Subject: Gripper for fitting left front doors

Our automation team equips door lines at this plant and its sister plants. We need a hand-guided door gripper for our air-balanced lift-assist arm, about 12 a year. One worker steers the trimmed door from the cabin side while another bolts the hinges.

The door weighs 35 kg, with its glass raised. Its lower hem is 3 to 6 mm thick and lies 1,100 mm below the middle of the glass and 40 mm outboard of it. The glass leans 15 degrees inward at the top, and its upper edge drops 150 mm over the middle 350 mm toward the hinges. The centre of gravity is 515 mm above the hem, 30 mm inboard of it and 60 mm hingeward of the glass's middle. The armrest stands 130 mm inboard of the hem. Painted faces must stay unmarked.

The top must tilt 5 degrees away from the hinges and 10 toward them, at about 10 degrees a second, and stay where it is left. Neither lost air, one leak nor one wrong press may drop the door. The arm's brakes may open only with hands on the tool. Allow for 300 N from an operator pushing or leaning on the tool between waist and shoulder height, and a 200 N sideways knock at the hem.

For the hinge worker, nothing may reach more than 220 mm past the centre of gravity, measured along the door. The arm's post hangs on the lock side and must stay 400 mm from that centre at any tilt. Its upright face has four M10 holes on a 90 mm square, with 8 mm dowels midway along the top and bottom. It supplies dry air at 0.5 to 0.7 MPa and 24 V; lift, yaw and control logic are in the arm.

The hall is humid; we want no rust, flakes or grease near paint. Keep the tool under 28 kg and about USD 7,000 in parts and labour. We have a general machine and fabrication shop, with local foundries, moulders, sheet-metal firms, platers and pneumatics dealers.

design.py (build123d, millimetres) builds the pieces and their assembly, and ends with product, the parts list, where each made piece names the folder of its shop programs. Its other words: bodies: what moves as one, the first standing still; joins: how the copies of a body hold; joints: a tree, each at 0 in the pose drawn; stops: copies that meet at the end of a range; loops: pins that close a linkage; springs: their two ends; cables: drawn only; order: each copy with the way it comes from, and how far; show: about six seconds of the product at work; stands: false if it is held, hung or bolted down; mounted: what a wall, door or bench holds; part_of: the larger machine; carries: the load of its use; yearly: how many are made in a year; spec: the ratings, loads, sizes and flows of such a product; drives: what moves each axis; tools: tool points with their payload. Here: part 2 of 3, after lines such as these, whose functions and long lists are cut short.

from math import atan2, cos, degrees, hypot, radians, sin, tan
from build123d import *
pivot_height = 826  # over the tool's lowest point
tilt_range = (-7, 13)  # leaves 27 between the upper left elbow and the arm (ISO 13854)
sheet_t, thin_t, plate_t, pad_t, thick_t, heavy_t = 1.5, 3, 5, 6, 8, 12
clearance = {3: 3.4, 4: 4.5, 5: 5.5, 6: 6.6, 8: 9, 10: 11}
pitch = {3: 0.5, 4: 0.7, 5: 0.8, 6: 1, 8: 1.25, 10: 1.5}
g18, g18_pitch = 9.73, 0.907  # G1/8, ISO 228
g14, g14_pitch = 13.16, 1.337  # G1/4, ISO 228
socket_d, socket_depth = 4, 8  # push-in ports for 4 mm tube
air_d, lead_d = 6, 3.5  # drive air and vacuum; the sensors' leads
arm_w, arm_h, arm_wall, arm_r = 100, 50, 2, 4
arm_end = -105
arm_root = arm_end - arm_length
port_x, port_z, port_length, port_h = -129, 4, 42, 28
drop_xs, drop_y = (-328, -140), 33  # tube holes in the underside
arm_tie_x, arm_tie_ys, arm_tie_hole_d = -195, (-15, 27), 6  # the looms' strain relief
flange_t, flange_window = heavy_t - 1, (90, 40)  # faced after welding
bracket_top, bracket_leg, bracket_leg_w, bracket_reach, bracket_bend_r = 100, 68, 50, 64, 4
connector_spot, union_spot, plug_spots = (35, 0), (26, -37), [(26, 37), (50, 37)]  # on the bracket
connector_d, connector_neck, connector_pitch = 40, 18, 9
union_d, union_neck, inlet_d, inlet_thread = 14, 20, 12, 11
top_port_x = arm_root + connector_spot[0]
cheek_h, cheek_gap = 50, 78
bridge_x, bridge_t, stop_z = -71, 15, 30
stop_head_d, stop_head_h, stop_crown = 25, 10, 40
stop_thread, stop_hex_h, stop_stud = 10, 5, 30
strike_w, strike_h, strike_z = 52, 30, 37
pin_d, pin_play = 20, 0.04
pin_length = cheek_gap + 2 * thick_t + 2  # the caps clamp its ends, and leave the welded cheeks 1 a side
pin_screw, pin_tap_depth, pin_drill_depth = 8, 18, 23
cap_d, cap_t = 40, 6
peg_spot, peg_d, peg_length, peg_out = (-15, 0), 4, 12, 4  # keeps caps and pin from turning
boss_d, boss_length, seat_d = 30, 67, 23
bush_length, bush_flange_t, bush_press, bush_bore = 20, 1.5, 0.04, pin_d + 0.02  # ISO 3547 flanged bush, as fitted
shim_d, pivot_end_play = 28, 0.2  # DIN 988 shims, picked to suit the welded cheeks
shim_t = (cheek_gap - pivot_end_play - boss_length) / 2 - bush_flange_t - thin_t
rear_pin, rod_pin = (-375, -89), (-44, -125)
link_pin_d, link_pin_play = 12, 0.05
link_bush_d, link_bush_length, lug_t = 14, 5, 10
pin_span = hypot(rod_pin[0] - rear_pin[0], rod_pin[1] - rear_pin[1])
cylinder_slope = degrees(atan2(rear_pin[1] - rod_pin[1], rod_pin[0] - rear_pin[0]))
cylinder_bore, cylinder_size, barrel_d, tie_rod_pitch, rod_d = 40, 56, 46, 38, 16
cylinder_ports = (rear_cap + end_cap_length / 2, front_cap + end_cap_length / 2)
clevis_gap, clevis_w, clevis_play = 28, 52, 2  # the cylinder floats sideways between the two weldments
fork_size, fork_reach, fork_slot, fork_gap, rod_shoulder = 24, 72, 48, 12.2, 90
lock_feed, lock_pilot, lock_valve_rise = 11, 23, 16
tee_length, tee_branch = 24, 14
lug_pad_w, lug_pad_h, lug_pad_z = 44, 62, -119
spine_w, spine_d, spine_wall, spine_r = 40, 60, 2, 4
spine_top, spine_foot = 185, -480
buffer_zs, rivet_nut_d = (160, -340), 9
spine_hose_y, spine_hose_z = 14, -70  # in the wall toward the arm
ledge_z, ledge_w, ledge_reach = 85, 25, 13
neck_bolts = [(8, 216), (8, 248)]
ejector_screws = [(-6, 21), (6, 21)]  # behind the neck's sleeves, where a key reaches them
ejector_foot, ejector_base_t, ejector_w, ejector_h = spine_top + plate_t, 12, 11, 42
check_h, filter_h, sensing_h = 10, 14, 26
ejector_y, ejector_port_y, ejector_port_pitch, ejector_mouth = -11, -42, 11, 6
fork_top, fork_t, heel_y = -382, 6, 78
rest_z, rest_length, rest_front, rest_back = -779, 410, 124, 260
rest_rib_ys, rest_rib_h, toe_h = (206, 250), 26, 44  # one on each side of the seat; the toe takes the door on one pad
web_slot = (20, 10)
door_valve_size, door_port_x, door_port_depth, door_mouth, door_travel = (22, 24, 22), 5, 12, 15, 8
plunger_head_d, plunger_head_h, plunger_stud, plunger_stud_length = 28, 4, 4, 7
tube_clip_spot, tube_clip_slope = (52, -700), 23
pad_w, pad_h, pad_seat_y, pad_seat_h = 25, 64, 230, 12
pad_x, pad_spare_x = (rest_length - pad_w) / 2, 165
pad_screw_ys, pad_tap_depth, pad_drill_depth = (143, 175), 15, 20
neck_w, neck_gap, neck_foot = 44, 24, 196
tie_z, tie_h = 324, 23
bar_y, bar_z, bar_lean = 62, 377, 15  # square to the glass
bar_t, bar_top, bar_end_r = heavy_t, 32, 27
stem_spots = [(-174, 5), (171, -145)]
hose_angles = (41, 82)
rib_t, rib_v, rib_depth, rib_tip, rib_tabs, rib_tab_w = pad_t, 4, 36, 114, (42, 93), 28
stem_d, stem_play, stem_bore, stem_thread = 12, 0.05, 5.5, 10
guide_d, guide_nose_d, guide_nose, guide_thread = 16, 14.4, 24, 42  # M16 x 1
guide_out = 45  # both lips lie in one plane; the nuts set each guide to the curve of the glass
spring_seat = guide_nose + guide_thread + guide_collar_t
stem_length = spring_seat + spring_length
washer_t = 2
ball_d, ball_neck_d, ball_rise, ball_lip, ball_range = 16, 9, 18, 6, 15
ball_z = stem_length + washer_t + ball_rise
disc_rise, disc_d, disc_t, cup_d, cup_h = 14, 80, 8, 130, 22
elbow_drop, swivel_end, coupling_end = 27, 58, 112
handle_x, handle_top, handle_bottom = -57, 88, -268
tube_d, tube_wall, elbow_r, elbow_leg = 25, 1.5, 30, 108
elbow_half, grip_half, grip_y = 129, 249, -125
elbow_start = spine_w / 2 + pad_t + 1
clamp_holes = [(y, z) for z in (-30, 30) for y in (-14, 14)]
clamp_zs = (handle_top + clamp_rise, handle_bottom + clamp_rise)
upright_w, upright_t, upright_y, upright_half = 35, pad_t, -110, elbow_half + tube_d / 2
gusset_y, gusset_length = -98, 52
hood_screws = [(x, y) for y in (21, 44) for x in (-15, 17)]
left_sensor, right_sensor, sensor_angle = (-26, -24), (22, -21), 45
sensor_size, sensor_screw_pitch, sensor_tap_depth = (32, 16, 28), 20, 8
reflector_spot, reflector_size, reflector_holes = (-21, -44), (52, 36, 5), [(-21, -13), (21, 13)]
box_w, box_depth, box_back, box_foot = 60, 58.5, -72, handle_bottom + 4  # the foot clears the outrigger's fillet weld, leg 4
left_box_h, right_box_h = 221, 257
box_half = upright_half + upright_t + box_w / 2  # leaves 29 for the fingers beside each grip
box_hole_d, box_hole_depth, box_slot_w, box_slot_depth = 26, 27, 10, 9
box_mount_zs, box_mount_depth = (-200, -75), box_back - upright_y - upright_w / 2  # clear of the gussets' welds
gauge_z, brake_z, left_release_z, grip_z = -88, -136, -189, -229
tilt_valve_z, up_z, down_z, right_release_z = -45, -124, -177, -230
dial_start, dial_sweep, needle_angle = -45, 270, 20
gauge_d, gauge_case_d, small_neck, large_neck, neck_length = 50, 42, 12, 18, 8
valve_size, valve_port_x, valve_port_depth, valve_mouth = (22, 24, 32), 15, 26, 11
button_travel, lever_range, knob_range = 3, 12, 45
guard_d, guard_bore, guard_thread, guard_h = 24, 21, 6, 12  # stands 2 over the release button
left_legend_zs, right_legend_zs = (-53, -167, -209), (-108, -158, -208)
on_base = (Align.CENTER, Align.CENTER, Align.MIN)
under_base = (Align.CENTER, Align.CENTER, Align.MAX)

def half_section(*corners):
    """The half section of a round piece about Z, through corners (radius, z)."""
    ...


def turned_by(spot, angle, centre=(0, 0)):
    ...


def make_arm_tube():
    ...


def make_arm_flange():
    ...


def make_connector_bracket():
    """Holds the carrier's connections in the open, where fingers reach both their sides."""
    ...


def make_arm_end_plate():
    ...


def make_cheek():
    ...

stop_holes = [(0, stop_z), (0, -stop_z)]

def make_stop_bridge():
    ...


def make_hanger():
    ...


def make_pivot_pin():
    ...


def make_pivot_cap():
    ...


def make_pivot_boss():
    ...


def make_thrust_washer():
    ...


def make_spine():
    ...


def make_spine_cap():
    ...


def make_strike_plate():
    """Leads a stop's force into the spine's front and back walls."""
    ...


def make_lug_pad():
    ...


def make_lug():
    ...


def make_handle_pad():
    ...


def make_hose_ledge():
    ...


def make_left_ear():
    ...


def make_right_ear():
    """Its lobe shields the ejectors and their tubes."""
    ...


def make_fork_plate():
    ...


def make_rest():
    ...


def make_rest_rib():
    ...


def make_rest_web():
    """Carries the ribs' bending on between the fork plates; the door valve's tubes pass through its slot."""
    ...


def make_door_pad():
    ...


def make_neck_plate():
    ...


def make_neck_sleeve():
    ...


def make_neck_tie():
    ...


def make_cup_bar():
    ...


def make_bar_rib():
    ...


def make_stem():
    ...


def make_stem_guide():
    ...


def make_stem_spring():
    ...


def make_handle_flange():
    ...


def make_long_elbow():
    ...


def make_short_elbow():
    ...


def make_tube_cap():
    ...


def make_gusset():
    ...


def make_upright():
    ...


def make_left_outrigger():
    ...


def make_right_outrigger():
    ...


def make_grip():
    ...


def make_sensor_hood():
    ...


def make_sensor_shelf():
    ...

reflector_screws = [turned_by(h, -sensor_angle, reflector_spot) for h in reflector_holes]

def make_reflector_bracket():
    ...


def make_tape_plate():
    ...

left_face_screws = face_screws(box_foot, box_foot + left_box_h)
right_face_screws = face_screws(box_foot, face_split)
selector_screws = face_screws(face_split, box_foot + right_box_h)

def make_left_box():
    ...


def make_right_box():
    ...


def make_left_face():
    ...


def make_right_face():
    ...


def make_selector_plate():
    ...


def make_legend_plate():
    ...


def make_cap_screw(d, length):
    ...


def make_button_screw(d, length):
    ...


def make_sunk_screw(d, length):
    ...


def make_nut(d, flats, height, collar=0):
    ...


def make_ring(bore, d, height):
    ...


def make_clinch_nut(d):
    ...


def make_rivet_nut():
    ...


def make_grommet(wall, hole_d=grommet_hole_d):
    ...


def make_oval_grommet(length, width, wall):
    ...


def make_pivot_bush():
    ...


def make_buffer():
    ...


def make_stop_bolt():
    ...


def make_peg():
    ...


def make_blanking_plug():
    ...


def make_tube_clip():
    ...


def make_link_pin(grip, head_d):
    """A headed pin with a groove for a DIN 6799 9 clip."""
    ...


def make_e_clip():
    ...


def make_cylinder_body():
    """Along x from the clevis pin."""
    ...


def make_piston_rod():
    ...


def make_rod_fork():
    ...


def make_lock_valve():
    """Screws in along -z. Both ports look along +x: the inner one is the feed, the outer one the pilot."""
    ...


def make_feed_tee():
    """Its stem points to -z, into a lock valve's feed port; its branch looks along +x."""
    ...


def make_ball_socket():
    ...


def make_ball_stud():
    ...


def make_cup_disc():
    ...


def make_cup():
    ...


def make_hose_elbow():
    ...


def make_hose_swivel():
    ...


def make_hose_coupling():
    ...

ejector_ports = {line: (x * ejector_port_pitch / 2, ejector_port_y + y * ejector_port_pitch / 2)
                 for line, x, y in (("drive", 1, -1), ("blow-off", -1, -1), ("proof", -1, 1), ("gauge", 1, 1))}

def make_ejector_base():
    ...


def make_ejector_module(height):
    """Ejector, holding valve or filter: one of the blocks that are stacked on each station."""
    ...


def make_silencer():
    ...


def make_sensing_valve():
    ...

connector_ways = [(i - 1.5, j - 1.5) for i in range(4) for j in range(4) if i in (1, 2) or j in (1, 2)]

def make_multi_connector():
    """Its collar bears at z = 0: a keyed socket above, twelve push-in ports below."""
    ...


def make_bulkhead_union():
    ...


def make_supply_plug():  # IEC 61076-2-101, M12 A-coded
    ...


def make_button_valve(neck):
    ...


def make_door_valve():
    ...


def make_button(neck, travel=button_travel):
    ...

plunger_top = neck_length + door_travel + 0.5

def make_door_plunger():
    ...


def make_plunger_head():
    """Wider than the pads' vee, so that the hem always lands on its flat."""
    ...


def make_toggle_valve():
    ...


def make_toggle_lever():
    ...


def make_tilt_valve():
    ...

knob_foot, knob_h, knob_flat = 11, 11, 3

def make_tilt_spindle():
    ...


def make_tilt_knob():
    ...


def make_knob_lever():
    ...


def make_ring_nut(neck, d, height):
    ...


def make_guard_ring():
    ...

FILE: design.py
def make_gauge_case():
    """The bezel bears on the panel's front at z = 0."""
    r, port = gauge_case_d / 2, valve_port_depth + sheet_t
    with BuildPart() as case:
        revolve(half_section((0, -port - 5), (5, -port - 5), (5, -21), (r, -21), (r, 0), (gauge_d / 2, 0), (gauge_d / 2, 5.5, 2),
                             (r - 2, 5.5), (r - 2, 4.5), (r - 1, 4.5), (r - 1, 3), (r - 2, 3), (r - 2, 0), (r - 1, 0), (r - 1, -1), (0, -1)), Axis.Z)
        with Locations(Plane.ZX), Locations((-port, 0)):
            Cylinder(4.5, valve_mouth + 3, align=on_base)
    return case.part


def make_gauge_dial():
    with BuildPart() as dial:
        Cylinder(gauge_case_d / 2 - 1, 1, align=on_base)
        with Locations((0, 0, 1)), PolarLocations(15.5, 11, dial_start, dial_sweep, endpoint=True):
            Box(4, 0.8, 0.8, mode=Mode.SUBTRACT)
        Hole(1.03)
    return dial.part


def make_gauge_needle():
    with BuildPart() as needle:
        with BuildSketch():
            Circle(2.5)
            Polygon((-5, -1.2), (14, -0.4), (14, 0.4), (-5, 1.2), align=None)
        extrude(amount=1)
        Cylinder(1, 1, align=under_base)
    return needle.part


def make_gauge_lens():
    with BuildPart() as lens:
        Cylinder(gauge_case_d / 2 - 1, 1.5, align=on_base)
    return lens.part


sensor_lead_z = -5


def make_hand_sensor():
    """Hangs under z = 0 and looks down; its lead leaves along +x."""
    with BuildPart() as sensor:
        with BuildSketch():
            RectangleRounded(*sensor_size[:2], 2)
        extrude(amount=-sensor_size[2])
        with BuildSketch(Plane.XY.offset(-sensor_size[2])):
            SlotOverall(22, 10)
        extrude(amount=1, mode=Mode.SUBTRACT)
        with Locations(Plane.YZ), Locations((0, sensor_lead_z)):
            Cylinder(3, sensor_size[0] / 2 + 2, align=on_base)
        with Locations((0, 0, -sensor_size[2] / 2)), GridLocations(0, sensor_size[1], 1, 2):
            Box(20, 1, 16, mode=Mode.SUBTRACT)  # the setting panel's recess
        with Locations(Plane.YZ), Locations((0, 5 - sensor_size[2])):
            Cylinder(2, sensor_size[0] / 2 + 1, align=under_base)  # signal lamp
        with GridLocations(sensor_screw_pitch, 0, 2, 1):
            Hole(3 / 2, sensor_tap_depth)
    return sensor.part


def make_reflector():
    with BuildPart() as reflector:
        with BuildSketch():
            RectangleRounded(*reflector_size[:2], 2)
        extrude(amount=reflector_size[2])
        chamfer(reflector.edges().group_by(Axis.Z)[-1], 1)
        with Locations(*reflector_holes):
            Hole(clearance[3] / 2)
    return reflector.part


def make_reflective_tape():
    with BuildPart() as tape:
        Box(40, 30, 0.5, align=on_base)
    return tape.part


tie_x, tied_loom, lead_tie_xs, tie_w, tie_t = -72, (-24, 8), (-228, -274), 4, 1
elbow_tie_y, elbow_tie_span = -64, 6
loom_h = 13.5
wrap_ends, wrap_bore, wrap_band, wrap_pitch = ((-233, -94, -22), (-214, -71, 40)), 12.4, 10, 14
upright_tie_z, tied_wrap, tied_wrap_r = 28, (-13, 17), 8.5  # from the middle of the upright's outer face


def make_hose_tie(span):
    """Round an elbow and what runs beside it."""
    with BuildPart() as tie:
        with BuildSketch(), Locations((span / 2, 0)):
            SlotCenterToCenter(span, tube_d + 2 * tie_t)
            SlotCenterToCenter(span, tube_d, mode=Mode.SUBTRACT)
        extrude(amount=tie_w)
    return tie.part


def make_arm_tie():
    """Through the arm's floor, and over the three looms."""
    span, height = arm_tie_ys[1] - arm_tie_ys[0] - tie_t, arm_wall + loom_h
    with BuildPart() as tie:
        with BuildSketch(), Locations((0, height / 2)):
            RectangleRounded(span + 2 * tie_t, height + 2 * tie_t, 2 + tie_t)
            RectangleRounded(span, height, 2, mode=Mode.SUBTRACT)
        extrude(amount=tie_w)
    return tie.part


def make_spiral_wrap():
    """Round the left loom, above its box."""
    r = (wrap_bore + tie_t) / 2
    with BuildPart() as wrap:
        with BuildLine():
            Helix(wrap_pitch, 4 * wrap_pitch, r)
        with BuildSketch(Plane.XZ), Locations((r, wrap_band / 2)):
            Rectangle(tie_t, wrap_band)
        sweep(is_frenet=True)
    return wrap.part


def make_upright_tie():
    """Round the left upright and the wrapped loom beside it."""
    with BuildSketch() as bundle:
        Rectangle(upright_t, upright_w, align=(Align.MIN, Align.CENTER))
        with Locations(tied_wrap):
            Circle(tied_wrap_r)
        make_hull()
    with BuildPart() as tie:
        with BuildSketch():
            offset(bundle.sketch, tie_t)
            add(bundle.sketch, mode=Mode.SUBTRACT)
        extrude(amount=tie_w / 2, both=True)
    return tie.part


def make_lead_tie():
    """Round the upper left outrigger and the sensor's lead behind it."""
    span = upright_w + lead_d + 1
    with BuildPart() as tie:
        with BuildSketch(), Locations((span / 2, thick_t / 2)):
            RectangleRounded(span + 2 * tie_t, thick_t + 2 * tie_t, tie_t)
            Rectangle(span, thick_t, mode=Mode.SUBTRACT)
        extrude(amount=tie_w)
    return tie.part


# ---------------------------------------------------------------- places

X, Y, Z = Vector(1, 0, 0), Vector(0, 1, 0), Vector(0, 0, 1)


def spot(x, y, z):
    return Vector(x, y, z + pivot_height)


def at(x, y, z, way=Z, across=None):
    """A place whose z axis looks along way. Upright plates keep their y axis up."""
    across = across or (X if abs(way.Z) > 0.99 else Z.cross(way))
    return Plane(spot(x, y, z), x_dir=across, z_dir=way).location


def pair_x(half, t, y=0, z=0):
    """Two like plates of thickness t, with their inner faces half from the middle."""
    return [at(-half - t, y, z, X), at(half, y, z, X)]


def pair_y(half, t, x=0, z=0):
    return [at(x, -half, z, -Y), at(x, half + t, z, -Y)]


sides = (-1, 1)
flange_place = at(arm_root - flange_t, 0, 0, X)
connector_shelf = at(arm_root, 0, bracket_top, -Z)
connector_place, union_place, *supply_places = (connector_shelf * Pos(*s) * Rot(180, 0, 0) for s in (connector_spot, union_spot, *plug_spots))
under_shelf = Pos(0, 0, -thin_t) * Rot(180, 0, 0)
stop_faces = [stop_crown - (spine_w / 2 + thick_t + stop_crown + stop_z * sin(radians(abs(a)))) / cos(radians(a)) for a in tilt_range]
hanger_half = clevis_gap / 2 - clevis_play - link_bush_length
cylinder_place = at(rear_pin[0], 0, rear_pin[1]) * Rot(0, cylinder_slope, 0)
cylinder_way = Plane(cylinder_place).x_dir
fork_place = cylinder_place * Pos(pin_span, 0, 0)
lock_places = [cylinder_place * Plane((x, cylinder_size / 2, 0), x_dir=Z, z_dir=Y).location for x in cylinder_ports]
tee_places = [place * Plane((lock_valve_rise, 0, lock_feed), x_dir=-s * Y, z_dir=X).location for s, place in zip(sides, lock_places)]

glassward = Vector(0, cos(radians(bar_lean)), sin(radians(bar_lean)))
bar_place = at(0, bar_y, bar_z, -glassward, X)
bar_spots = [bar_place * Pos(x, v, 0) * Rot(0, 180, 0) for x, v in stem_spots]
stem_places = [place * Pos(0, 0, -guide_out) for place in bar_spots]
elbow_places = [place * Pos(0, 0, -washer_t) * Rot(0, 0, 180 - a) for place, a in zip(stem_places, hose_angles)]
branch_places = [place * Pos(0, 0, -elbow_drop) * Rot(0, 90, 0) for place in elbow_places]
ball_places = [place * Pos(0, 0, ball_z) for place in stem_places]

clamp_places = [at(s * spine_w / 2, 0, z, s * X) for s in sides for z in clamp_zs]
elbow_ends = [(s, handle_x + s * elbow_half, z) for s in sides for z in (handle_top, handle_bottom)]
left_grip_x, right_grip_x = (handle_x + s * grip_half for s in sides)
hood_place = at(left_grip_x, grip_y, handle_top + thick_t)
bracket_place = at(left_grip_x, grip_y, handle_bottom - thick_t - thin_t)
shelf_place = at(right_grip_x, grip_y, handle_top - plate_t)
tape_place = at(right_grip_x, grip_y, handle_bottom - thick_t - thin_t)
sensor_places = [hood_place * Pos(*left_sensor) * Rot(0, 0, 180 - sensor_angle),
                 shelf_place * Pos(*right_sensor) * Rot(0, 0, sensor_angle)]

left_box_x, right_box_x = (handle_x + s * box_half for s in sides)
panel_y = box_back - box_depth
box_screw_spots = [(left_box_x + x, z) for x, z in left_face_screws] + [(right_box_x + x, z) for x, z in right_face_screws + selector_screws]
small_spots = [(left_box_x, grip_z), (right_box_x, up_z), (right_box_x, down_z)]
release_spots = [(left_box_x, left_release_z), (right_box_x, right_release_z)]
door_valve_place = at(0, pad_seat_y, rest_z - thin_t, Z, -X)
gauge_place = at(left_box_x, panel_y - sheet_t, gauge_z, -Y)
toggle_place = at(left_box_x, panel_y, brake_z, -Y)
tilt_valve_place = at(right_box_x, panel_y, tilt_valve_z, -Y)
knob_place = tilt_valve_place * Rot(0, 0, -45)
on_face = Pos(0, 0, sheet_t)
# The supply tees at which a line ends are plugged.
plug_places = [at(x - valve_port_x, panel_y + valve_port_depth, z - valve_mouth, -Z)
               for x, z in (small_spots[0], small_spots[2], release_spots[1])]
box_tops = [(left_box_x, box_back - box_hole_depth, box_foot + left_box_h), (right_box_x, box_back - box_hole_depth, box_foot + right_box_h)]
wrap_way = (spot(*wrap_ends[1]) - spot(*wrap_ends[0])).normalized()

# ---------------------------------------------------------------- tubes and leads


def curve(body, points, first, last):
    """Stations (body, point, direction) on a fair curve through the points."""
    points = [p if isinstance(p, Vector) else spot(*p) for p in points]
    ways = [((b - a) * ((c - b).length / (b - a).length) + (c - b) * ((b - a).length / (c - b).length)).normalized()
            for a, b, c in zip(points, points[1:], points[2:])]
    return [(body, point, Vector(way).normalized()) for point, way in zip(points, [first, *ways, last])]


def quarter(body, corner, first, last, r):
    """Stations round a square corner."""
    return [(body, corner - first * r, first), (body, corner + (last - first) * r * (1 - 0.5 ** 0.5), (first + last).normalized()),
            (body, corner + last * r, last)]


def reflected(way, normal):
    return way - normal * (2 * way.dot(normal) / normal.dot(normal))


def loom(lane, port, held, leave, arrive, points, last):
    """Cross sections of a bundle, from the tie on the arm's floor through the arm's port.

    The held points stay with the arm, and the others with the spine; the free loop between them takes up the tilt.
    """
    x, z, floor = port_x + port[0], port_z + port[1], arm_wall + (loom_h - arm_h) / 2
    stations = [*curve("arm", [(arm_tie_x, lane, floor), (x - 30, lane - 3, 0.7 * floor + 0.3 * z), (x - 8, lane - 17, 0.2 * floor + 0.8 * z),
                               (x, 6 - arm_w / 2, z)], X, -Y),
                *curve("arm", [(x, -arm_w / 2 - 2, z), *held], -Y, leave), *curve("spine", points, arrive, last)]
    body, point, way = stations[-1]
    sections = [(body, Plane(point, x_dir=X, z_dir=-way))]
    for body, point, way in reversed(stations[:-1]):  # the tubes lie side by side, without twist
        after = sections[0][1]
        chord = after.origin - point
        across = reflected(reflected(after.x_dir, chord), way + reflected(after.z_dir, chord))
        sections.insert(0, (body, Plane(point, x_dir=across, z_dir=-way)))
    return sections


def strand(sections, place):
    return [(body, plane.from_local_coords((*place, 0)), -plane.z_dir) for body, plane in sections]


def mouth(body, place, point, way):
    """A station at a port of a placed piece."""
    plane = Plane(place)
    return body, plane.from_local_coords(point), plane.from_local_coords(way) - plane.origin


def tube(d, *stations, finish="black plastic"):
    return {"d": d, "finish": finish, "through": [[body, list(point), list(way)] for body, point, way in stations]}


def down(x, y, z):
    return "spine", spot(x, y, z), -Z


# The lines in the order in which they lie round each loom's lead, and in the multi-connector.
left_lines = ("control air", "gauge", "run", "release link", "grip")
right_lines = ("enable", "retract", "extend", "up", "down", "release", "release link")
neck_seats = {"drive": (2.8, 1.5), "blow-off": (-2.3, 2.4), "proof": (-2.6, -1.8), "gauge": (1.3, -3.5)}
connector_lines = ("up", "door air", "grip", "down", "release", "door", "spare", "run", "enable", "proof", "control air", "blow-off")
spare_port = [k * connector_pitch for k in connector_ways[connector_lines.index("spare")]]
spare_place = connector_place * Pos(*spare_port, -connector_neck) * Rot(180, 0, 0)
bundle_pitch = 4.5  # in the top port


def from_above(place, port, seat):
    """From a port under the connector bracket, down through the arm's top, and along the arm."""
    bend = spot(top_port_x + seat[0], seat[1], seat[0])
    return [mouth("arm", place, port, (0, 0, -1)), ("arm", spot(top_port_x + seat[0], seat[1], arm_h / 2 + 3), -Z),
            *quarter("arm", bend, -Z, X, 20 - seat[0])]


def from_connector(line):
    i, j = connector_ways[connector_lines.index(line)]
    return from_above(connector_place, (i * connector_pitch, j * connector_pitch, -connector_neck), (i * bundle_pitch, j * bundle_pitch))


def backward(stations):
    return [(body, point, -way) for body, point, way in reversed(stations)]


def u_turn(x, y, r):
    """On the arm's floor, from the front round to the back."""
    z = arm_wall + (socket_d - arm_h) / 2 + 0.2
    return [("arm", spot(x, y - r, z), -X), ("arm", spot(x - r, y, z), Y), ("arm", spot(x, y + r, z), X)]


def into_box(x, level, inlet, lane=0):
    """Down a box to the mouth of a port; the lanes of the lower valves run behind the upper ones."""
    y = panel_y + valve_port_depth
    if not lane:
        return [down(x, y, z) for z in sorted({level, inlet}, reverse=True)]
    lane_y = y + 3.5 + 5 * lane
    return [down(x, lane_y, level - 5 * lane), down(x, lane_y, inlet + 14 + 13 * lane), down(x, y, inlet)]


def all_tubes():
    # Each loom is clamped by the arm's tie, and its free loop is longer than the tilt ever draws its ends apart.
    foot, head = (spot(*p) for p in wrap_ends)
    left = loom(-8, (-11, -3.5), [(-141, -69, 6), (-138, -82, 27), (-134, -81, 57)], (0, 0.35, 0.9), -wrap_way,
                [head, (head + foot) / 2, foot + wrap_way * 8, foot, spot(*box_tops[0])], -Z)
    right = loom(6, (0, 4.5), [(-125, -76, 14), (-115, -104, 38), (-114, -122, 72), (-124, -120, 102)], (-0.55, 0.35, 0.8), (1, 0.05, -0.3),
                 [(tie_x, tied_loom[0], handle_top + tied_loom[1]), (-24, -42, 79), (20, -44, 71), (66, -48, 61), (98, -60, 53), (114, -83, 32),
                  spot(*box_tops[1])], -Z)
    neck = loom(20, (11, -3.5), [(-117, -58, 0.5)], (0.3, -1, 0.05), (0.2, 0.75, 0.6),
                [(-5, -54, 128), (0, ejector_port_y, ejector_foot - 32)], Z)
    lefts = {line: strand(left, turned_by((4.1, 0), 180 + 60 * k)) for k, line in enumerate(left_lines)}
    rights = {line: strand(right, turned_by((4.7, 0), 180 + 360 / 7 * k)) for k, line in enumerate(right_lines)}
    necks = {line: [*strand(neck, seat), ("spine", spot(*ejector_ports[line], ejector_foot - ejector_mouth), Z)] for line, seat in neck_seats.items()}

    # In the boxes a valve's supply tee lies on its left, and its outlet on its right.
    for line, side, z, lane in (("control air", -1, brake_z, 0), ("run", 1, brake_z, 0),
                                ("release link", 1, left_release_z, 1), ("grip", 1, grip_z, 2), ("gauge", 0, gauge_z + 3, 0)):
        lefts[line] += into_box(left_box_x + side * valve_port_x, gauge_z + valve_mouth + 3, z + valve_mouth, lane)
    for line, side, z, lane in (("enable", -1, tilt_valve_z, 0), ("extend", 1, tilt_valve_z, 0), ("retract", 0, tilt_valve_z + 4, 0),
                                ("up", 1, up_z, 1), ("down", 1, down_z, 2), ("release link", -1, right_release_z, 1), ("release", 1, right_release_z, 3)):
        rights[line] += into_box(right_box_x + side * valve_port_x, tilt_valve_z + valve_mouth + 4 * (not side), z + valve_mouth, lane)
    tubes = [tube(socket_d, *[down(x - valve_port_x, panel_y + valve_port_depth, z) for z in (upper - valve_mouth + socket_depth, lower + valve_mouth)])
             for x, upper, lower in ((left_box_x, brake_z, left_release_z), (left_box_x, left_release_z, grip_z),
                                     (right_box_x, tilt_valve_z, up_z), (right_box_x, up_z, down_z))]

    # From the carrier to the boxes and the ejector unit; two lines turn round in the arm.
    tubes += [tube(socket_d, *from_connector(line), *run) for runs in (lefts, rights, necks) for line, run in runs.items() if line in connector_lines]
    tubes.append(tube(air_d, *from_above(union_place, (0, 0, -union_neck), (-9, 7)), *necks["drive"]))
    tubes.append(tube(socket_d, *backward(lefts["release link"]), *u_turn(-265, -1, 15), *rights["release link"]))
    tubes.append(tube(socket_d, *backward(lefts["gauge"]), *u_turn(-275, 1, 22), *necks["gauge"], finish="white plastic"))

    # The hand sensors' leads lie in the middle of their looms, and leave them at the outriggers.
    lead_y, lead_seat = upright_y + upright_w + lead_d / 2 + 0.5, 1.5 * bundle_pitch
    for s, sections, plug, place, points in (
            (-1, left[:8], supply_places[0], sensor_places[0], [(-190, -52, 69), (-212, -66, 79), (lead_tie_xs[0], lead_y, handle_top + 3),
                                                                (-250, lead_y + 1, handle_top + 6), (lead_tie_xs[1], lead_y, handle_top + 4), (-323, lead_y + 1, handle_top + 2),
                                                                (-349, -88, 89), (-354, -116, 90)]),
            (1, right[:12], supply_places[1], sensor_places[1], [(50, -49, 74), (handle_x + elbow_half, elbow_tie_y, 73.5), (94, -71, 75), (150, -72, 80),
                                                                 (193, -84, 79), (223, -95, 78), (234, -115, 78)])):
        run = [*from_above(plug, (0, 0, -inlet_thread), (s * lead_seat, -lead_seat)), *strand(sections, (0, 0))]
        _, end, way = mouth("spine", place, (sensor_size[0] / 2 + 2, 0, sensor_lead_z), (-1, 0, 0))
        tubes.append(tube(lead_d, *run, *curve("spine", [run[-1][1], *points, end], run[-1][2], way)[1:], finish="dark grey plastic"))

    # One vacuum tube from each sensing valve to its cup.
    arches = ([(-6, -9, 370), (-10, -9, 412), (-30, -16, 439), (-62, -23, 445)],
              [(6, -9, 360), (20, -8, 408), (55, -7, 438), (105, -6, 446), (160, -4, 422), (188, -5, 372)])
    for s, stem, place, arch in zip(sides, ("high stem", "low stem"), branch_places, arches):
        _, end, way = mouth(stem, place, (0, 0, coupling_end), (0, 0, -1))
        start = (s * (ejector_w + 0.5) / 2, ejector_y, ejector_foot + ejector_base_t + ejector_h + check_h + filter_h + sensing_h)
        tubes.append(tube(air_d, *curve("spine", [start, *arch, end], Z, way)[:-2], (stem, end, way)))

    # The selector's outlets feed the cylinder's two ends; the branch of each feed's tee crosses to the other lock valve's pilot.
    for s, line, tee, other in zip(sides, ("extend", "retract"), tee_places, reversed(lock_places)):
        y = drop_y - 2.5 * s
        run = [*backward(rights[line]), *quarter("arm", spot(drop_xs[0], y, -6), -X, -Z, 16), ("arm", spot(drop_xs[0], y, -arm_h / 2 - 3), -Z)]
        if line == "retract":
            run += [*quarter("arm", spot(drop_xs[0], y, -44), -Z, X, 14)[1:], ("cylinder", spot(-232, y + 4, -42), X)]
        tubes.append(tube(socket_d, *run, mouth("cylinder", tee, (0, 0, tee_length), (0, 0, -1))))
        rise = lock_valve_rise + 14
        tubes.append(tube(socket_d, mouth("cylinder", tee, (tee_branch, 0, tee_length / 2), (1, 0, 0)),
                          mouth("cylinder", other, (rise + 2.5 * s, s * 59, (lock_feed + lock_pilot) / 2), (0, -s, 0.15)),
                          mouth("cylinder", other, (rise, s * 14, lock_pilot), (0, -s, 0)),
                          mouth("cylinder", other, (lock_valve_rise, 0, lock_pilot), (-1, 0, 0))))

    # Supply and return of the door valve hang in a loop under the arm, enter the spine's side, and run down the left fork plate
    for s, line in zip(sides, ("door air", "door")):
        off = 2.5 * s
        _, end, way = mouth("spine", door_valve_place, (-s * door_port_x, door_mouth, -door_port_depth), (0, -1, 0))
        tubes.append(tube(socket_d, *from_connector(line), ("arm", spot(-260, drop_y + off, 8), X), *quarter("arm", spot(drop_xs[1], drop_y + off, 8), X, -Z, 16),
                          *curve("arm", [(drop_xs[1], drop_y + off, -arm_h / 2 - 3), (drop_xs[1] + 2, drop_y + off, -70)], -Z, (0.1, 0.2, -1)),
                          *curve("spine", [(-50, 22 + off, spine_hose_z - 14), (-spine_w / 2 - 4, spine_hose_y + off, spine_hose_z)], (0.6, -0.4, 0.8), X),
                          *quarter("spine", spot(0, spine_hose_y + off, spine_hose_z), X, -Z, 15),
                          *curve("spine", [(-12, 2 + off, spine_foot + 30), (-16, 6 + off, -530), (-16, 22 + off, -605), (-16, tube_clip_spot[0] + off, tube_clip_spot[1]),
                                           (-16, 90 + off, -778), (-13 + off, 130, -797 + off), (door_port_x * s, rest_rib_ys[0] - 10, end.Z - pivot_height), end], -Z, way)))
    return tubes


if __name__ == "__main__":
    cheek, hanger, stop_bolt, stop_nut = make_cheek(), make_hanger(), make_stop_bolt(), make_nut(stop_thread, 16, 5)
    cap, bush, thrust_washer, cap_screw = make_pivot_cap(), make_pivot_bush(), make_thrust_washer(), make_sunk_screw(pin_screw, 20)
    handle_pad, handle_flange, handle_screw = make_handle_pad(), make_handle_flange(), make_cap_screw(6, 12)
    fork_plate, rest_rib, door_pad, pad_screw = make_fork_plate(), make_rest_rib(), make_door_pad(), make_button_screw(6, 16)
    neck_plate, sleeve, bar_rib = make_neck_plate(), make_neck_sleeve(), make_bar_rib()
    neck_bolt, neck_nut = make_button_screw(8, 60), make_nut(8, 13, 6.8, 2.4)
    stem, guide, spring, guide_nut = make_stem(), make_stem_guide(), make_stem_spring(), make_nut(guide_d, 24, 8)
    stem_washer, ball_socket, ball_stud = make_ring(10.5, 20, washer_t), make_ball_socket(), make_ball_stud()
    cup, cup_disc, hose_elbow, hose_swivel, hose_coupling = make_cup(), make_cup_disc(), make_hose_elbow(), make_hose_swivel(), make_hose_coupling()
    long_elbow, short_elbow, tube_cap, gusset = make_long_elbow(), make_short_elbow(), make_tube_cap(), make_gusset()
    upright, left_outrigger, right_outrigger, grip = make_upright(), make_left_outrigger(), make_right_outrigger(), make_grip()
    small_valve, small_button, small_ring = make_button_valve(small_neck), make_button(small_neck), make_ring_nut(small_neck, 16, 4)
    large_valve, large_button, large_ring = make_button_valve(large_neck), make_button(large_neck), make_guard_ring()
    face_nut, face_screw, box_nut, box_screw = make_clinch_nut(3), make_button_screw(3, 6), make_clinch_nut(5), make_sunk_screw(5, 10)
    sensor, sensor_screw, hood_screw, reflector_screw = make_hand_sensor(), make_sunk_screw(3, 10), make_cap_screw(4, 10), make_button_screw(3, 8)
    ejector, silencer, sensing_valve, ejector_screw = make_ejector_module(ejector_h), make_silencer(), make_sensing_valve(), make_cap_screw(4, 16)
    check_valve, vacuum_filter = make_ejector_module(check_h), make_ejector_module(filter_h)
    legend, lock_valve, feed_tee, clip = make_legend_plate(), make_lock_valve(), make_feed_tee(), make_e_clip()
    rivet_nut, buffer, rest_web, lead_tie = make_rivet_nut(), make_buffer(), make_rest_web(), make_lead_tie()
    grommet, box_grommet, port_grommet = make_grommet(arm_wall), make_grommet(sheet_t, box_hole_d), make_oval_grommet(port_length, port_h, arm_wall)
    supply_plug, plug_nut, shim = make_supply_plug(), make_nut(inlet_d, 18, 6), make_ring(pin_d + 0.1, shim_d, shim_t)
    link_bush = make_ring(link_pin_d + 0.03, link_bush_d + bush_press, link_bush_length)
    peg, strike_plate, blanking_plug = make_peg(), make_strike_plate(), make_blanking_plug()
    ejector_xs = [s * (ejector_w + 0.5) / 2 for s in sides]
    ejector_z = ejector_foot + ejector_base_t

    assembly = Compound(children=[
        at(0, 0, 0) * make_arm_tube(),  # Arm tube-1
        flange_place * make_arm_flange(),  # Arm flange-1
        at(arm_end, 0, 0, X) * make_arm_end_plate(),  # Arm end plate-1
        *[place * cheek for place in pair_y(cheek_gap / 2, thick_t)],  # Cheek
        at(bridge_x, 0, 0, X) * make_stop_bridge(),  # Stop bridge-1
        *[place * hanger for place in pair_y(hanger_half, link_bush_length, *rear_pin)],  # Hanger
        *[place * link_bush for half, pin in ((hanger_half, rear_pin), (0, rod_pin)) for place in pair_y(half, link_bush_length, *pin)],  # Link bush
        *[at(x, y, z, X) * stop_bolt for x, (y, z) in zip(stop_faces, stop_holes)],  # Stop bolt
        *[at(bridge_x, y, z, -X) * stop_nut for y, z in stop_holes],  # Stop nut
        connector_shelf * make_connector_bracket(),  # Connector bracket-1
        connector_place * make_multi_connector(),  # Multi-connector-1
        connector_place * under_shelf * make_ring_nut(connector_d, 48, 6),  # Connector nut-1
        union_place * make_bulkhead_union(),  # Bulkhead union-1
        union_place * under_shelf * make_nut(union_d, 21, 7),  # Union nut-1
        *[place * supply_plug for place in supply_places],  # Supply plug
        *[place * under_shelf * plug_nut for place in supply_places],  # Plug nut
        *[place * port_grommet for place in (at(port_x, -arm_w / 2, port_z, -Y), at(top_port_x, 0, arm_h / 2))],  # Port grommet
        at(arm_tie_x - tie_w / 2, sum(arm_tie_ys) / 2, -arm_h / 2, X) * make_arm_tie(),  # Arm tie-1
        *[at(x, drop_y, -arm_h / 2, -Z) * grommet for x in drop_xs],  # Grommet
        at(0, 0, 0, -Y) * make_pivot_pin(),  # Pivot pin-1
        *[at(peg_spot[0], s * (cheek_gap / 2 + thick_t + peg_out), 0, -s * Y) * peg for s in sides],  # Cap peg
        *[at(0, s * pin_length / 2, 0, s * Y, X) * cap for s in sides],  # Pivot cap
        *[at(0, s * (pin_length / 2 + cap_t), 0, s * Y) * cap_screw for s in sides],  # Cap screw
        *[place * thrust_washer for place in pair_y(cheek_gap / 2 - shim_t - thin_t, thin_t)],  # Thrust washer
        *[place * shim for place in pair_y(cheek_gap / 2 - shim_t, shim_t)],  # Pivot shim
        cylinder_place * make_cylinder_body(),  # Tilt cylinder-1
        cylinder_place * make_piston_rod(),  # Piston rod-1
        fork_place * make_rod_fork(),  # Rod fork-1
        fork_place * Pos(-fork_reach, 0, 0) * Rot(0, -90, 0) * make_nut(12, 18, 6),  # Rod nut-1
        *[place * lock_valve for place in lock_places],  # Lock valve
        *[place * feed_tee for place in tee_places],  # Feed tee
        at(rear_pin[0], -clevis_w / 2, rear_pin[1], -Y) * make_link_pin(clevis_w, 22),  # Clevis pin-1
        at(rod_pin[0], -fork_size / 2, rod_pin[1], -Y) * make_link_pin(fork_size, 18),  # Fork pin-1
        *[at(x, w / 2 + 0.22, z, Y, Z) * clip for (x, z), w in ((rear_pin, clevis_w), (rod_pin, fork_size))],  # Pin clip
        at(0, 0, 0) * make_spine(),  # Spine-1
        at(0, 0, 0, -Y) * make_pivot_boss(),  # Pivot boss-1
        *[at(0, s * boss_length / 2, 0, s * Y) * bush for s in sides],  # Pivot bush
        at(0, 0, spine_top) * make_spine_cap(),  # Spine cap-1
        *[at(-spine_w / 2, 0, z, -X) * strike_plate for z in (strike_z, -strike_z)],  # Strike plate
        at(-spine_w / 2, 0, lug_pad_z, -X) * make_lug_pad(),  # Lug pad-1
        at(rod_pin[0], lug_t / 2, rod_pin[1], -Y) * make_lug(),  # Lug-1
        *[place * handle_pad for place in clamp_places],  # Handle pad
        at(0, -spine_d / 2, ledge_z) * make_hose_ledge(),  # Hose ledge-1
        pair_x(spine_w / 2, plate_t)[0] * make_left_ear(),  # Left ear-1
        pair_x(spine_w / 2, plate_t)[1] * make_right_ear(),  # Right ear-1
        *[at(0, spine_d / 2, z, Y) * rivet_nut for z in buffer_zs],  # Rivet nut
        *[at(0, spine_d / 2 + 1.5, z, Y) * buffer for z in buffer_zs],  # Trim buffer
        at(-spine_w / 2, spine_hose_y, spine_hose_z, -X) * grommet,  # Grommet-3
        *[place * fork_plate for place in pair_x(spine_w / 2, fork_t)],  # Fork plate
        at(0, 0, rest_z - thin_t) * make_rest(),  # Rest-1
        *[at(0, y + s * thin_t / 2, rest_z - thin_t, -s * Y, s * X) * rest_rib for y in rest_rib_ys for s in sides],  # Rest rib

        *[at(0, y + thick_t / 2, rest_z - thin_t, -Y) * rest_web for y in rest_rib_ys],  # Rest web
        at(0, rest_rib_ys[0] - thick_t / 2, rest_z - thin_t - door_port_depth, -Y) * make_oval_grommet(*web_slot, thick_t),  # Web grommet-1
        at(-spine_w / 2, *tube_clip_spot, X) * Rot(0, 0, tube_clip_slope) * make_tube_clip(),  # Tube clip-1
        *[place * door_pad for place in pair_x(pad_x - pad_w / 2, pad_w, rest_front, rest_z)],  # Door pad
        *[at(s * pad_x, y, rest_z - thin_t, -Z) * pad_screw for s in sides for y in pad_screw_ys],  # Pad screw
        at(0, 0, ejector_foot) * make_ejector_base(),  # Ejector base-1
        *[at(x, ejector_y, ejector_z) * ejector for x in ejector_xs],  # Ejector
        *[at(x, ejector_y - 10, ejector_z + ejector_h / 2, -Y) * silencer for x in ejector_xs],  # Silencer
        *[at(x, ejector_y, ejector_z + ejector_h) * check_valve for x in ejector_xs],  # Check valve
        *[at(x, ejector_y, ejector_z + ejector_h + check_h) * vacuum_filter for x in ejector_xs],  # Vacuum filter
        *[at(x, ejector_y, ejector_z + ejector_h + check_h + filter_h) * sensing_valve for x in ejector_xs],  # Sensing valve
        *[at(x, y, ejector_z) * ejector_screw for x, y in ejector_screws],  # Ejector screw
        *[place * neck_plate for place in pair_x(neck_gap / 2, plate_t)],  # Neck plate
        *[at(0, y, z, X) * sleeve for y, z in neck_bolts],  # Neck sleeve
        at(0, thin_t - neck_w / 2, tie_z + tie_h / 2, -Y) * make_neck_tie(),  # Neck tie-1
        *[at(-spine_w / 2 - plate_t, y, z, -X) * neck_bolt for y, z in neck_bolts],  # Neck bolt
        *[at(spine_w / 2 + plate_t, y, z, X) * neck_nut for y, z in neck_bolts],  # Neck nut
        bar_place * Pos(0, 0, -bar_t) * make_cup_bar(),  # Cup bar-1
        *[bar_place * Plane((0, rib_v + s * rib_t / 2, 0), x_dir=s * X, z_dir=-s * Y).location * bar_rib for s in sides],  # Bar rib
        *[place * guide for place in stem_places],  # Stem guide
        *[place * Pos(0, 0, w) * guide_nut for place in bar_spots for w in (bar_t, -8)],  # Guide nut
        *[place * stem for place in stem_places],  # Stem
        *[place * Pos(0, 0, spring_seat) * spring for place in stem_places],  # Stem spring
        *[place * Pos(0, 0, w) * stem_washer for place in stem_places for w in (stem_length, -washer_t)],  # Stem washer
        *[place * Pos(0, 0, -ball_rise) * ball_socket for place in ball_places],  # Ball socket
        *[place * ball_stud for place in ball_places],  # Ball stud
        *[place * Pos(0, 0, disc_rise) * cup_disc for place in ball_places],  # Cup disc
        *[place * Pos(0, 0, disc_rise) * cup for place in ball_places],  # Vacuum cup
        *[place * hose_elbow for place in elbow_places],  # Hose elbow
        *[place * hose_swivel for place in branch_places],  # Hose swivel
        *[place * hose_coupling for place in branch_places],  # Hose coupling
        *[place * Pos(0, 0, pad_t) * handle_flange for place in clamp_places],  # Handle flange
        *[place * Pos(y, z, 2 * pad_t) * handle_screw for place in clamp_places for y, z in clamp_holes],  # Handle screw
        *[at(-elbow_start, 0, z, Z, -X) * long_elbow for z in (handle_top, handle_bottom)],  # Long elbow
        *[at(elbow_start, 0, z, -Z, X) * short_elbow for z in (handle_top, handle_bottom)],  # Short elbow
        *[at(x, -elbow_leg, z, -Y) * tube_cap for s, x, z in elbow_ends],  # Tube cap
        *[at(x, gusset_y - plate_t * (w.Y > 0), z, w, -s * X) * gusset for s, x, z in elbow_ends for w in [Y * (-s if z > 0 else s)]],  # Gusset
        *[at(handle_x + s * (upright_half + upright_t), upright_y + upright_w / 2, 0, -s * X) * upright for s in sides],  # Upright
        *[at(left_grip_x, grip_y, z) * left_outrigger for z in (handle_top, handle_bottom - thick_t)],  # Left outrigger
        *[at(right_grip_x, grip_y, z) * right_outrigger for z in (handle_top, handle_bottom - thick_t)],  # Right outrigger
        *[at(x, grip_y, handle_bottom) * grip for x in (left_grip_x, right_grip_x)],  # Grip
        hood_place * make_sensor_hood(),  # Sensor hood-1
        shelf_place * make_sensor_shelf(),  # Sensor shelf-1
        bracket_place * make_reflector_bracket(),  # Reflector bracket-1
        tape_place * make_tape_plate(),  # Tape plate-1
        *[hood_place * Pos(x, y, thin_t) * hood_screw for x, y in hood_screws],  # Hood screw
        *[bracket_place * Pos(x, y, 0) * Rot(180, 0, 0) * hood_screw for x, y in hood_screws],  # Bracket screw
        *[place * sensor for place in sensor_places],  # Hand sensor
        *[place * Pos(s * sensor_screw_pitch / 2, 0, t) * sensor_screw for place, t in zip(sensor_places, (thin_t, plate_t)) for s in sides],  # Sensor screw
        bracket_place * Pos(*reflector_spot, thin_t) * Rot(0, 0, -sensor_angle) * make_reflector(),  # Reflector-1
        *[bracket_place * Pos(x, y, thin_t + reflector_size[2]) * reflector_screw for x, y in reflector_screws],  # Reflector screw
        tape_place * Pos(*right_sensor, thin_t) * Rot(0, 0, sensor_angle) * make_reflective_tape(),  # Reflective tape-1
        at(left_box_x, box_back, box_foot + left_box_h / 2, -Y) * make_left_box(),  # Left box-1
        at(right_box_x, box_back, box_foot + right_box_h / 2, -Y) * make_right_box(),  # Right box-1
        *[at(*top) * box_grommet for top in box_tops],  # Box grommet
        *[at(handle_x + s * (box_half - box_w / 2 + sheet_t), box_back - box_mount_depth, z, s * X) * box_nut for s in sides for z in box_mount_zs],  # Box nut
        *[at(handle_x + s * upright_half, box_back - box_mount_depth, z, -s * X) * box_screw for s in sides for z in box_mount_zs],  # Box screw
        *[at(x, panel_y + sheet_t, z, Y) * face_nut for x, z in box_screw_spots],  # Face nut
        *[at(x, panel_y - sheet_t, z, -Y) * face_screw for x, z in box_screw_spots],  # Face screw
        at(left_box_x, panel_y, 0, -Y) * make_left_face(),  # Left face-1
        at(right_box_x, panel_y, 0, -Y) * make_right_face(),  # Right face-1
        at(right_box_x, panel_y, 0, -Y) * make_selector_plate(),  # Selector plate-1
        *[at(x, panel_y - sheet_t, z, -Y) * legend for x, zs in ((left_box_x, left_legend_zs), (right_box_x, right_legend_zs)) for z in zs],  # Legend plate
        *[at(x, panel_y, z, -Y) * small_valve for x, z in small_spots],  # Button valve
        *[at(x, panel_y, z, -Y) * small_button for x, z in small_spots],  # Button
        *[at(x, panel_y - sheet_t, z, -Y) * small_ring for x, z in [*small_spots, (left_box_x, brake_z)]],  # Ring nut
        door_valve_place * Pos(0, 0, thin_t) * small_ring,  # Ring nut-5
        door_valve_place * make_door_valve(),  # Door valve-1
        door_valve_place * make_door_plunger(),  # Door plunger-1
        door_valve_place * Pos(0, 0, plunger_top) * make_plunger_head(),  # Plunger head-1
        *[at(x, panel_y, z, -Y) * large_valve for x, z in release_spots],  # Release valve
        *[at(x, panel_y, z, -Y) * large_button for x, z in release_spots],  # Release button
        *[at(x, panel_y - sheet_t, z, -Y) * large_ring for x, z in release_spots],  # Guard ring
        toggle_place * make_toggle_valve(),  # Brake valve-1
        toggle_place * Pos(0, 0, neck_length / 2) * Rot(lever_range, 0, 0) * make_toggle_lever(),  # Brake lever-1
        tilt_valve_place * make_tilt_valve(),  # Tilt valve-1
        knob_place * make_tilt_spindle(),  # Tilt spindle-1
        tilt_valve_place * on_face * make_ring_nut(large_neck, 24, 9),  # Tilt collar-1
        knob_place * Pos(0, 0, knob_foot) * make_tilt_knob(),  # Tilt knob-1
        knob_place * Pos(0, 0, knob_foot + knob_h / 2) * Rot(0, 90, 0) * make_knob_lever(),  # Knob lever-1
        gauge_place * make_gauge_case(),  # Gauge-1
        gauge_place * Pos(0, 0, -1) * make_gauge_dial(),  # Gauge dial-1
        gauge_place * Rot(0, 0, needle_angle) * make_gauge_needle(),  # Gauge needle-1
        gauge_place * Pos(0, 0, 3) * make_gauge_lens(),  # Gauge lens-1
        gauge_place * Pos(0, 0, -sheet_t) * Rot(180, 0, 0) * make_ring_nut(gauge_case_d, 47, 5),  # Gauge nut-1
        *[place * blanking_plug for place in (spare_place, *plug_places)],  # Blanking plug
        at(tie_x - tie_w / 2, 0, handle_top, X) * Rot(0, 0, degrees(atan2(tied_loom[1], tied_loom[0]))) * make_hose_tie(hypot(*tied_loom) - 4.5),  # Hose tie-1
        at(handle_x + elbow_half, elbow_tie_y + tie_w / 2, handle_top, -Y, -Z) * make_hose_tie(elbow_tie_span),  # Elbow tie-1
        *[at(x - tie_w / 2, upright_y, handle_top, X) * lead_tie for x in lead_tie_xs],  # Lead tie
        Plane(spot(*wrap_ends[0]), z_dir=wrap_way).location * make_spiral_wrap(),  # Spiral wrap-1
        at(handle_x - upright_half - upright_t, upright_y + upright_w / 2, upright_tie_z) * make_upright_tie(),  # Upright tie-1
    ])

# ---------------------------------------------------------------- product


def named(piece, *numbers):
    return [f"{piece}-{n}" for n in numbers]


def some(piece, count):
    return named(piece, *range(1, count + 1))


def put(copies, way=None, travel=40):
    copies = [copies] if isinstance(copies, str) else copies
    return {"put": copies, "from": list(way), "travel": travel} if way else {"put": copies}


def group(name, *steps):
    return {"group": name, "steps": list(steps)}


def members(*steps):
    """All copies that these steps put in."""
    return [c for step in steps for c in (members(*step["steps"]) if "steps" in step else step["put"]) if c[0] != "@"]


def made(name, material="stainless steel 304", finish="stainless steel", **more):
    return {name: {"folder": name.lower().replace(" ", "_"), "material": material, "finish": finish, **more}}


def unit(bought, finish, material, grams, *threads):
    return {"bought": bought, "finish": finish, "material": material, "grams": grams, **({"threads": list(threads)} if threads else {})}


def thread(male, d, lead, start, end):
    start, end = [[0, 0, p] if isinstance(p, (int, float)) else list(p) for p in (start, end)]
    return {"male": male, "d": d, "pitch": lead, "from": start, "to": end}


def standard(name):
    return {"bought": name, "finish": "stainless steel"}


def welds(piece, *others):
    return [[piece, other, "weld"] for other in others]  # TIG


steel, alloy, brass = "stainless steel 304", "aluminium 6061-T6", "brass C360"
cylinder_name = "air cylinder ISO 15552 bore 40 stroke 50 with rear clevis MP2, rod extended 8, thread 36 long, 1 MPa, stainless rod and tie rods"
ejector_name = ("two-station vacuum ejector unit -85 kPa with blow-off port; each station with silencer, holding valve, filter, "
                "and on the cup side a sensing valve set to -55 kPa; gauge port on the weaker station")
ball_name = "suction cup ball joint G1/8 - G1/4, 15 degrees, with O-ring seal and friction"
cup_name = "flat vacuum cup 130 mm, non-marking NBR on an aluminium plate, G1/4"
button_name, release_name = (f"3/2 push-button air valve M{d}, spring return" for d in (small_neck, large_neck))
door_valve_name = "3/2 plunger air valve M12, switches at 2 of 8 mm, spring return"
toggle_name, selector_name = "3/2 toggle air valve M12 with detent", "5/3 rotary selector air valve M18, exhaust centre, spring-centred"
knob_name, gauge_name = "selector knob 26 mm with lever", "panel vacuum gauge 40 mm, 0 to -100 kPa, rear port, stainless case"
small_thread, large_thread = (thread(True, d, 1, 0, neck_length) for d in (small_neck, large_neck))

pieces = {
    **{k: v for name in (
        "Arm tube", "Arm flange", "Connector bracket", "Arm end plate", "Cheek", "Stop bridge", "Hanger", "Thrust washer", "Spine", "Pivot boss", "Spine cap",
        "Strike plate", "Lug pad", "Lug", "Handle pad", "Hose ledge", "Left ear", "Right ear", "Fork plate", "Rest", "Rest rib",
        "Rest web", "Neck plate", "Neck sleeve", "Neck tie", "Cup bar", "Bar rib", "Handle flange", "Long elbow", "Short elbow", "Tube cap", "Gusset", "Upright",
        "Left outrigger", "Right outrigger", "Grip", "Sensor hood", "Sensor shelf", "Reflector bracket", "Tape plate", "Left box",
        "Right box", "Left face", "Right face", "Selector plate") for k, v in made(name).items()},
    **made("Pivot pin", "stainless steel 420"),
    **made("Pivot cap", "stainless steel 303"),
    **made("Stem", "stainless steel 303", threads=[thread(True, g18, g18_pitch, -stem_thread, -washer_t),
                                                   thread(True, g18, g18_pitch, stem_length + washer_t, stem_length + stem_thread)]),
    **made("Stem guide", "phosphor bronze", "nickel"),
    **made("Stem spring"),
    **made("Door pad", "PA6", "#23306e plastic"),
    **made("Legend plate", "ABS", "white plastic"),
    "Stop bolt": unit("stop bolt M10 x 30 with crowned head 25 mm, hardened stainless steel", "stainless steel", "stainless steel 420", 68,
                      thread(True, stop_thread, pitch[stop_thread], -stop_head_h - stop_hex_h, -stop_head_h - stop_hex_h - stop_stud)),
    "Pivot bush": unit("flanged dry bush ISO 3547 20 x 23 x 21.5, PTFE-lined, maintenance-free", "bronze", "phosphor bronze", 20),
    "Link bush": unit("self-lubricating polymer bush 12 x 14 x 5", "dark grey plastic", "PA6-GF30", 0.3),
    "Pivot shim": unit("shim rings DIN 988 20 x 28, stacked to suit", "stainless steel", steel, 2),
    "Multi-connector": unit("keyed multi-tube connector, panel half, 12 push-in ports for 4 mm tube, M40x1.5", "black plastic", "PBT-GF30", 70,
                            thread(True, connector_d, 1.5, 0, -connector_neck)),
    "Connector nut": unit("panel ring nut M40x1.5", "aluminium", alloy, 8, thread(False, connector_d, 1.5, 0, 6)),
    "Bulkhead union": unit("push-in bulkhead union 6 mm, M14x1", "nickel", brass, 30, thread(True, union_d, 1, 0, -union_neck)),
    "Supply plug": unit("M12 panel plug, 4-pole, supply inlet 24 V 4 A", "nickel", brass, 14, thread(True, inlet_d, 1, 0, -inlet_thread)),
    "Grommet": unit("grommet 10 x 14, groove 2", "black rubber", "rubber NBR", 1),
    "Box grommet": unit("grommet 22 x 26, groove 1.5", "black rubber", "rubber NBR", 1.5),
    "Port grommet": unit("oval grommet for a hole 42 x 28, groove 2", "black rubber", "rubber NBR", 2),
    "Web grommet": unit("oval grommet for a hole 20 x 10, groove 8", "black rubber", "rubber NBR", 1),
    "Feed tee": unit("push-in run tee 4 mm with stem", "black plastic", "PBT-GF30", 3),
    "Blanking plug": unit("blanking plug for 4 mm push-in ports", "black plastic", "PBT-GF30", 0.4),
    "Tube clip": unit("self-adhesive clip for two 4 mm tubes", "black plastic", "PA6", 0.6),
    "Tilt cylinder": unit(cylinder_name, "aluminium", alloy, 950, *[
        thread(False, g14, g14_pitch, (x, cylinder_size / 2, 0), (x, cylinder_size / 2 - 11, 0)) for x in cylinder_ports]),
    "Piston rod": unit(cylinder_name, "stainless steel", steel, 330, thread(True, 12, 1.25, (pin_span - rod_shoulder, 0, 0), (pin_span - rod_shoulder + 36, 0, 0))),
    "Rod fork": unit("rod fork DIN 71752 G12x48, M12x1.25, stainless steel", "stainless steel", "stainless steel 303", 175,
                     thread(False, 12, 1.25, (-fork_reach, 0, 0), (-fork_slot, 0, 0))),
    "Lock valve": unit("pilot check valve with throttle and sealing ring, G1/4, feed and pilot for 4 mm tube", "nickel", brass, 55, thread(True, g14, g14_pitch, 0, -9)),
    "Clevis pin": unit("clevis pin 12 x 56 with clip groove, hardened stainless steel", "stainless steel", "stainless steel 420", 60),
    "Fork pin": unit("clevis pin 12 x 28 with clip groove, hardened stainless steel", "stainless steel", "stainless steel 420", 33),
    "Rivet nut": unit("rivet nut M6", "stainless steel", steel, 5, thread(False, 6, 1, 1.5, -12)),
    "Trim buffer": unit("polyurethane buffer 30 x 45 with M6 stud", "black rubber", "TPU", 34, thread(True, 6, 1, 0, -12)),
    "Ejector base": unit(ejector_name, "light grey plastic", alloy, 50),
    "Ejector": unit(ejector_name, "white plastic", "PBT-GF30", 25),
    "Silencer": unit(ejector_name, "white plastic", "HDPE", 1),
    "Check valve": unit(ejector_name, "light grey plastic", "PBT-GF30", 4),
    "Vacuum filter": unit(ejector_name, "white plastic", "PC", 4),
    "Sensing valve": unit(ejector_name, "light grey plastic", "PBT-GF30", 15),
    "Ball socket": unit(ball_name, "nickel", brass, 45, thread(False, g18, g18_pitch, 0, stem_thread - 1)),
    "Ball stud": unit(ball_name, "nickel", steel, 29, thread(True, g14, g14_pitch, disc_rise, disc_rise + disc_t - 1)),
    "Cup disc": unit(cup_name, "aluminium", alloy, 105, thread(False, g14, g14_pitch, 0, disc_t)),
    "Vacuum cup": unit(cup_name, "black rubber", "rubber NBR", 105),
    "Hose elbow": unit("swivel push-in elbow G1/8 female - 6 mm", "nickel", brass, 35, thread(False, g18, g18_pitch, 0, -stem_thread)),
    "Hose swivel": unit("push-in rotary connector 6 mm with stem", "light grey plastic", "PBT-GF30", 6),
    "Hose coupling": unit("push-in quick coupling 6 mm with stem, free flow", "grey plastic", "PBT-GF30", 8),
    "Hand sensor": unit("retro-reflective light barrier 24 V 0.5 W, PNP", "grey plastic", "PBT-GF30", 30, *[
        thread(False, 3, pitch[3], (s * sensor_screw_pitch / 2, 0, 0), (s * sensor_screw_pitch / 2, 0, -sensor_tap_depth)) for s in sides]),
    "Reflector": unit("prism reflector 52 x 36", "#aeb4c0 plastic", "acrylic", 11),
    "Reflective tape": unit("self-adhesive reflective tape 40 x 30", "#d8cfc0 plastic", "acrylic", 1),
    "Button valve": unit(button_name, "nickel", alloy, 45, small_thread),
    "Button": unit(button_name, "chrome", brass, 6),
    "Door valve": unit(door_valve_name, "nickel", alloy, 45, small_thread),
    "Door plunger": unit(door_valve_name, "black plastic", "acetal (POM)", 2,
                         thread(False, plunger_stud, pitch[plunger_stud], plunger_top, plunger_top - plunger_stud_length - 1)),
    "Plunger head": unit("screw-on mushroom head 28 mm with M4 stud", "black plastic", "acetal (POM)", 3,
                         thread(True, plunger_stud, pitch[plunger_stud], 0, -plunger_stud_length)),
    "Release valve": unit(release_name, "nickel", alloy, 48, large_thread),
    "Release button": unit(release_name, "grey plastic", "acetal (POM)", 4),
    "Brake valve": unit(toggle_name, "nickel", alloy, 48, small_thread),
    "Brake lever": unit(toggle_name, "chrome", brass, 2),
    "Tilt valve": unit(selector_name, "nickel", alloy, 60, large_thread),
    "Tilt spindle": unit(selector_name, "stainless steel", steel, 17),
    "Tilt knob": unit(knob_name, "black plastic", "PA6-GF30", 7),
    "Knob lever": unit(knob_name, "chrome", steel, 5),
    "Ring nut": unit("panel ring nut M12x1", "chrome", brass, 3, thread(False, small_neck, 1, 0, 4)),
    "Guard ring": unit("panel guard ring M18x1, 12 high", "black plastic", alloy, 5, thread(False, large_neck, 1, 0, guard_thread)),
    "Tilt collar": unit("panel collar M18x1", "chrome", brass, 14, thread(False, large_neck, 1, 0, 9)),
    "Gauge": unit(gauge_name, "stainless steel", steel, 70, thread(True, gauge_case_d, 1, 0, -12)),
    "Gauge dial": unit(gauge_name, "white paint", alloy, 3),
    "Gauge needle": unit(gauge_name, "black paint", alloy, 0.2),
    "Gauge lens": unit(gauge_name, "clear", "PC", 2),
    "Gauge nut": unit("panel ring nut M42x1", "black plastic", "PA6-GF30", 3, thread(False, gauge_case_d, 1, 0, 5)),
    **{name: unit("cable tie 4 x 150", "black plastic", "PA6", 1) for name in ("Hose tie", "Lead tie", "Elbow tie", "Upright tie", "Arm tie")},
    "Spiral wrap": {**unit("spiral wrap 12 mm", "black plastic", "HDPE", 2), "flexible": True},
    **{name: standard(size) for name, size in {
        "Stop nut": "ISO4035 M10", "Cap peg": "ISO2338 4x12", "Union nut": "ISO4035 M14x1", "Plug nut": "ISO4035 M12x1",
        "Cap screw": "ISO10642 M8x20", "Rod nut": "ISO4035 M12x1.25",
        "Pin clip": "DIN6799 9", "Pad screw": "ISO7380 M6x16", "Ejector screw": "ISO4762 M4x16", "Neck bolt": "ISO7380 M8x60",
        "Neck nut": "ISO7040 M8", "Guide nut": "ISO4035 M16x1", "Stem washer": "ISO7089 M10", "Handle screw": "ISO4762 M6x12",
        "Hood screw": "ISO4762 M4x10", "Bracket screw": "ISO4762 M4x10", "Sensor screw": "ISO10642 M3x10",
        "Reflector screw": "ISO7380 M3x8", "Box nut": "CLINCH M5", "Box screw": "ISO10642 M5x10", "Face nut": "CLINCH M3",
        "Face screw": "ISO7380 M3x6"}.items()},
}

arm_steps = [
    put("Arm tube-1"), put("Arm flange-1", -X), put("Arm end plate-1", X), put(some("Cheek", 2), X), put("Stop bridge-1", Z, 100),
    put(some("Hanger", 2), -Z), put("Connector bracket-1", Z), put("Link bush-1", -Y), put("Link bush-2", Y),
    put(some("Stop bolt", 2), X), put(some("Stop nut", 2), -X, 15), put("Cap peg-1", -Y), put("Cap peg-2", Y),
    put(some("Grommet", 2), -Z), put("Port grommet-1", -Y), put("Port grommet-2", Z, 20),
    put(["Bulkhead union-1", *some("Supply plug", 2)], Z), put(["Union nut-1", *some("Plug nut", 2)], -Z, 25),
    put("Multi-connector-1", Z), put("Connector nut-1", -Z, 25), put("Blanking plug-1", -Z, 12), {"put": ["Arm tie-1"], "in_place": "tied"},
]

spine_steps = group(
    "spine", put("Spine-1"), put("Pivot boss-1", -Y, 80), put("Spine cap-1", Z),
    put(["Lug pad-1", *some("Strike plate", 2), *named("Handle pad", 1, 2), "Left ear-1"], -X),
    put([*named("Handle pad", 3, 4), "Right ear-1"], X), put("Lug-1", -X), put("Hose ledge-1", -Y), put("Fork plate-1", -X),
    put("Fork plate-2", X), put("Rest-1", Z), put([*some("Rest rib", 4), *some("Rest web", 2)], -Z), put("Tube clip-1", X, 15),
    put("Web grommet-1", -Y, 20), put("Pivot bush-1", -Y), put("Pivot bush-2", Y), put(some("Rivet nut", 2), Y), put(some("Trim buffer", 2), Y), put("Grommet-3", -X),
    put("Link bush-3", -Y), put("Link bush-4", Y),
    put(some("Door pad", 2), Z), put(some("Pad screw", 4), -Z), put(["Door valve-1", "Door plunger-1"], -Z, 50), put("Ring nut-5", Z),
    put("Plunger head-1", Z),
    put(["Ejector base-1", *[c for p in ("Ejector", "Silencer", "Check valve", "Vacuum filter", "Sensing valve") for c in some(p, 2)]], Z, 90),
    put(some("Ejector screw", 2), Z))

cylinder_steps = group(
    "cylinder", put(["Tilt cylinder-1", "Piston rod-1"]), put("Rod nut-1", cylinder_way), put("Rod fork-1", cylinder_way),
    put(some("Lock valve", 2), Y), put(some("Feed tee", 2), Plane(cylinder_place).z_dir))
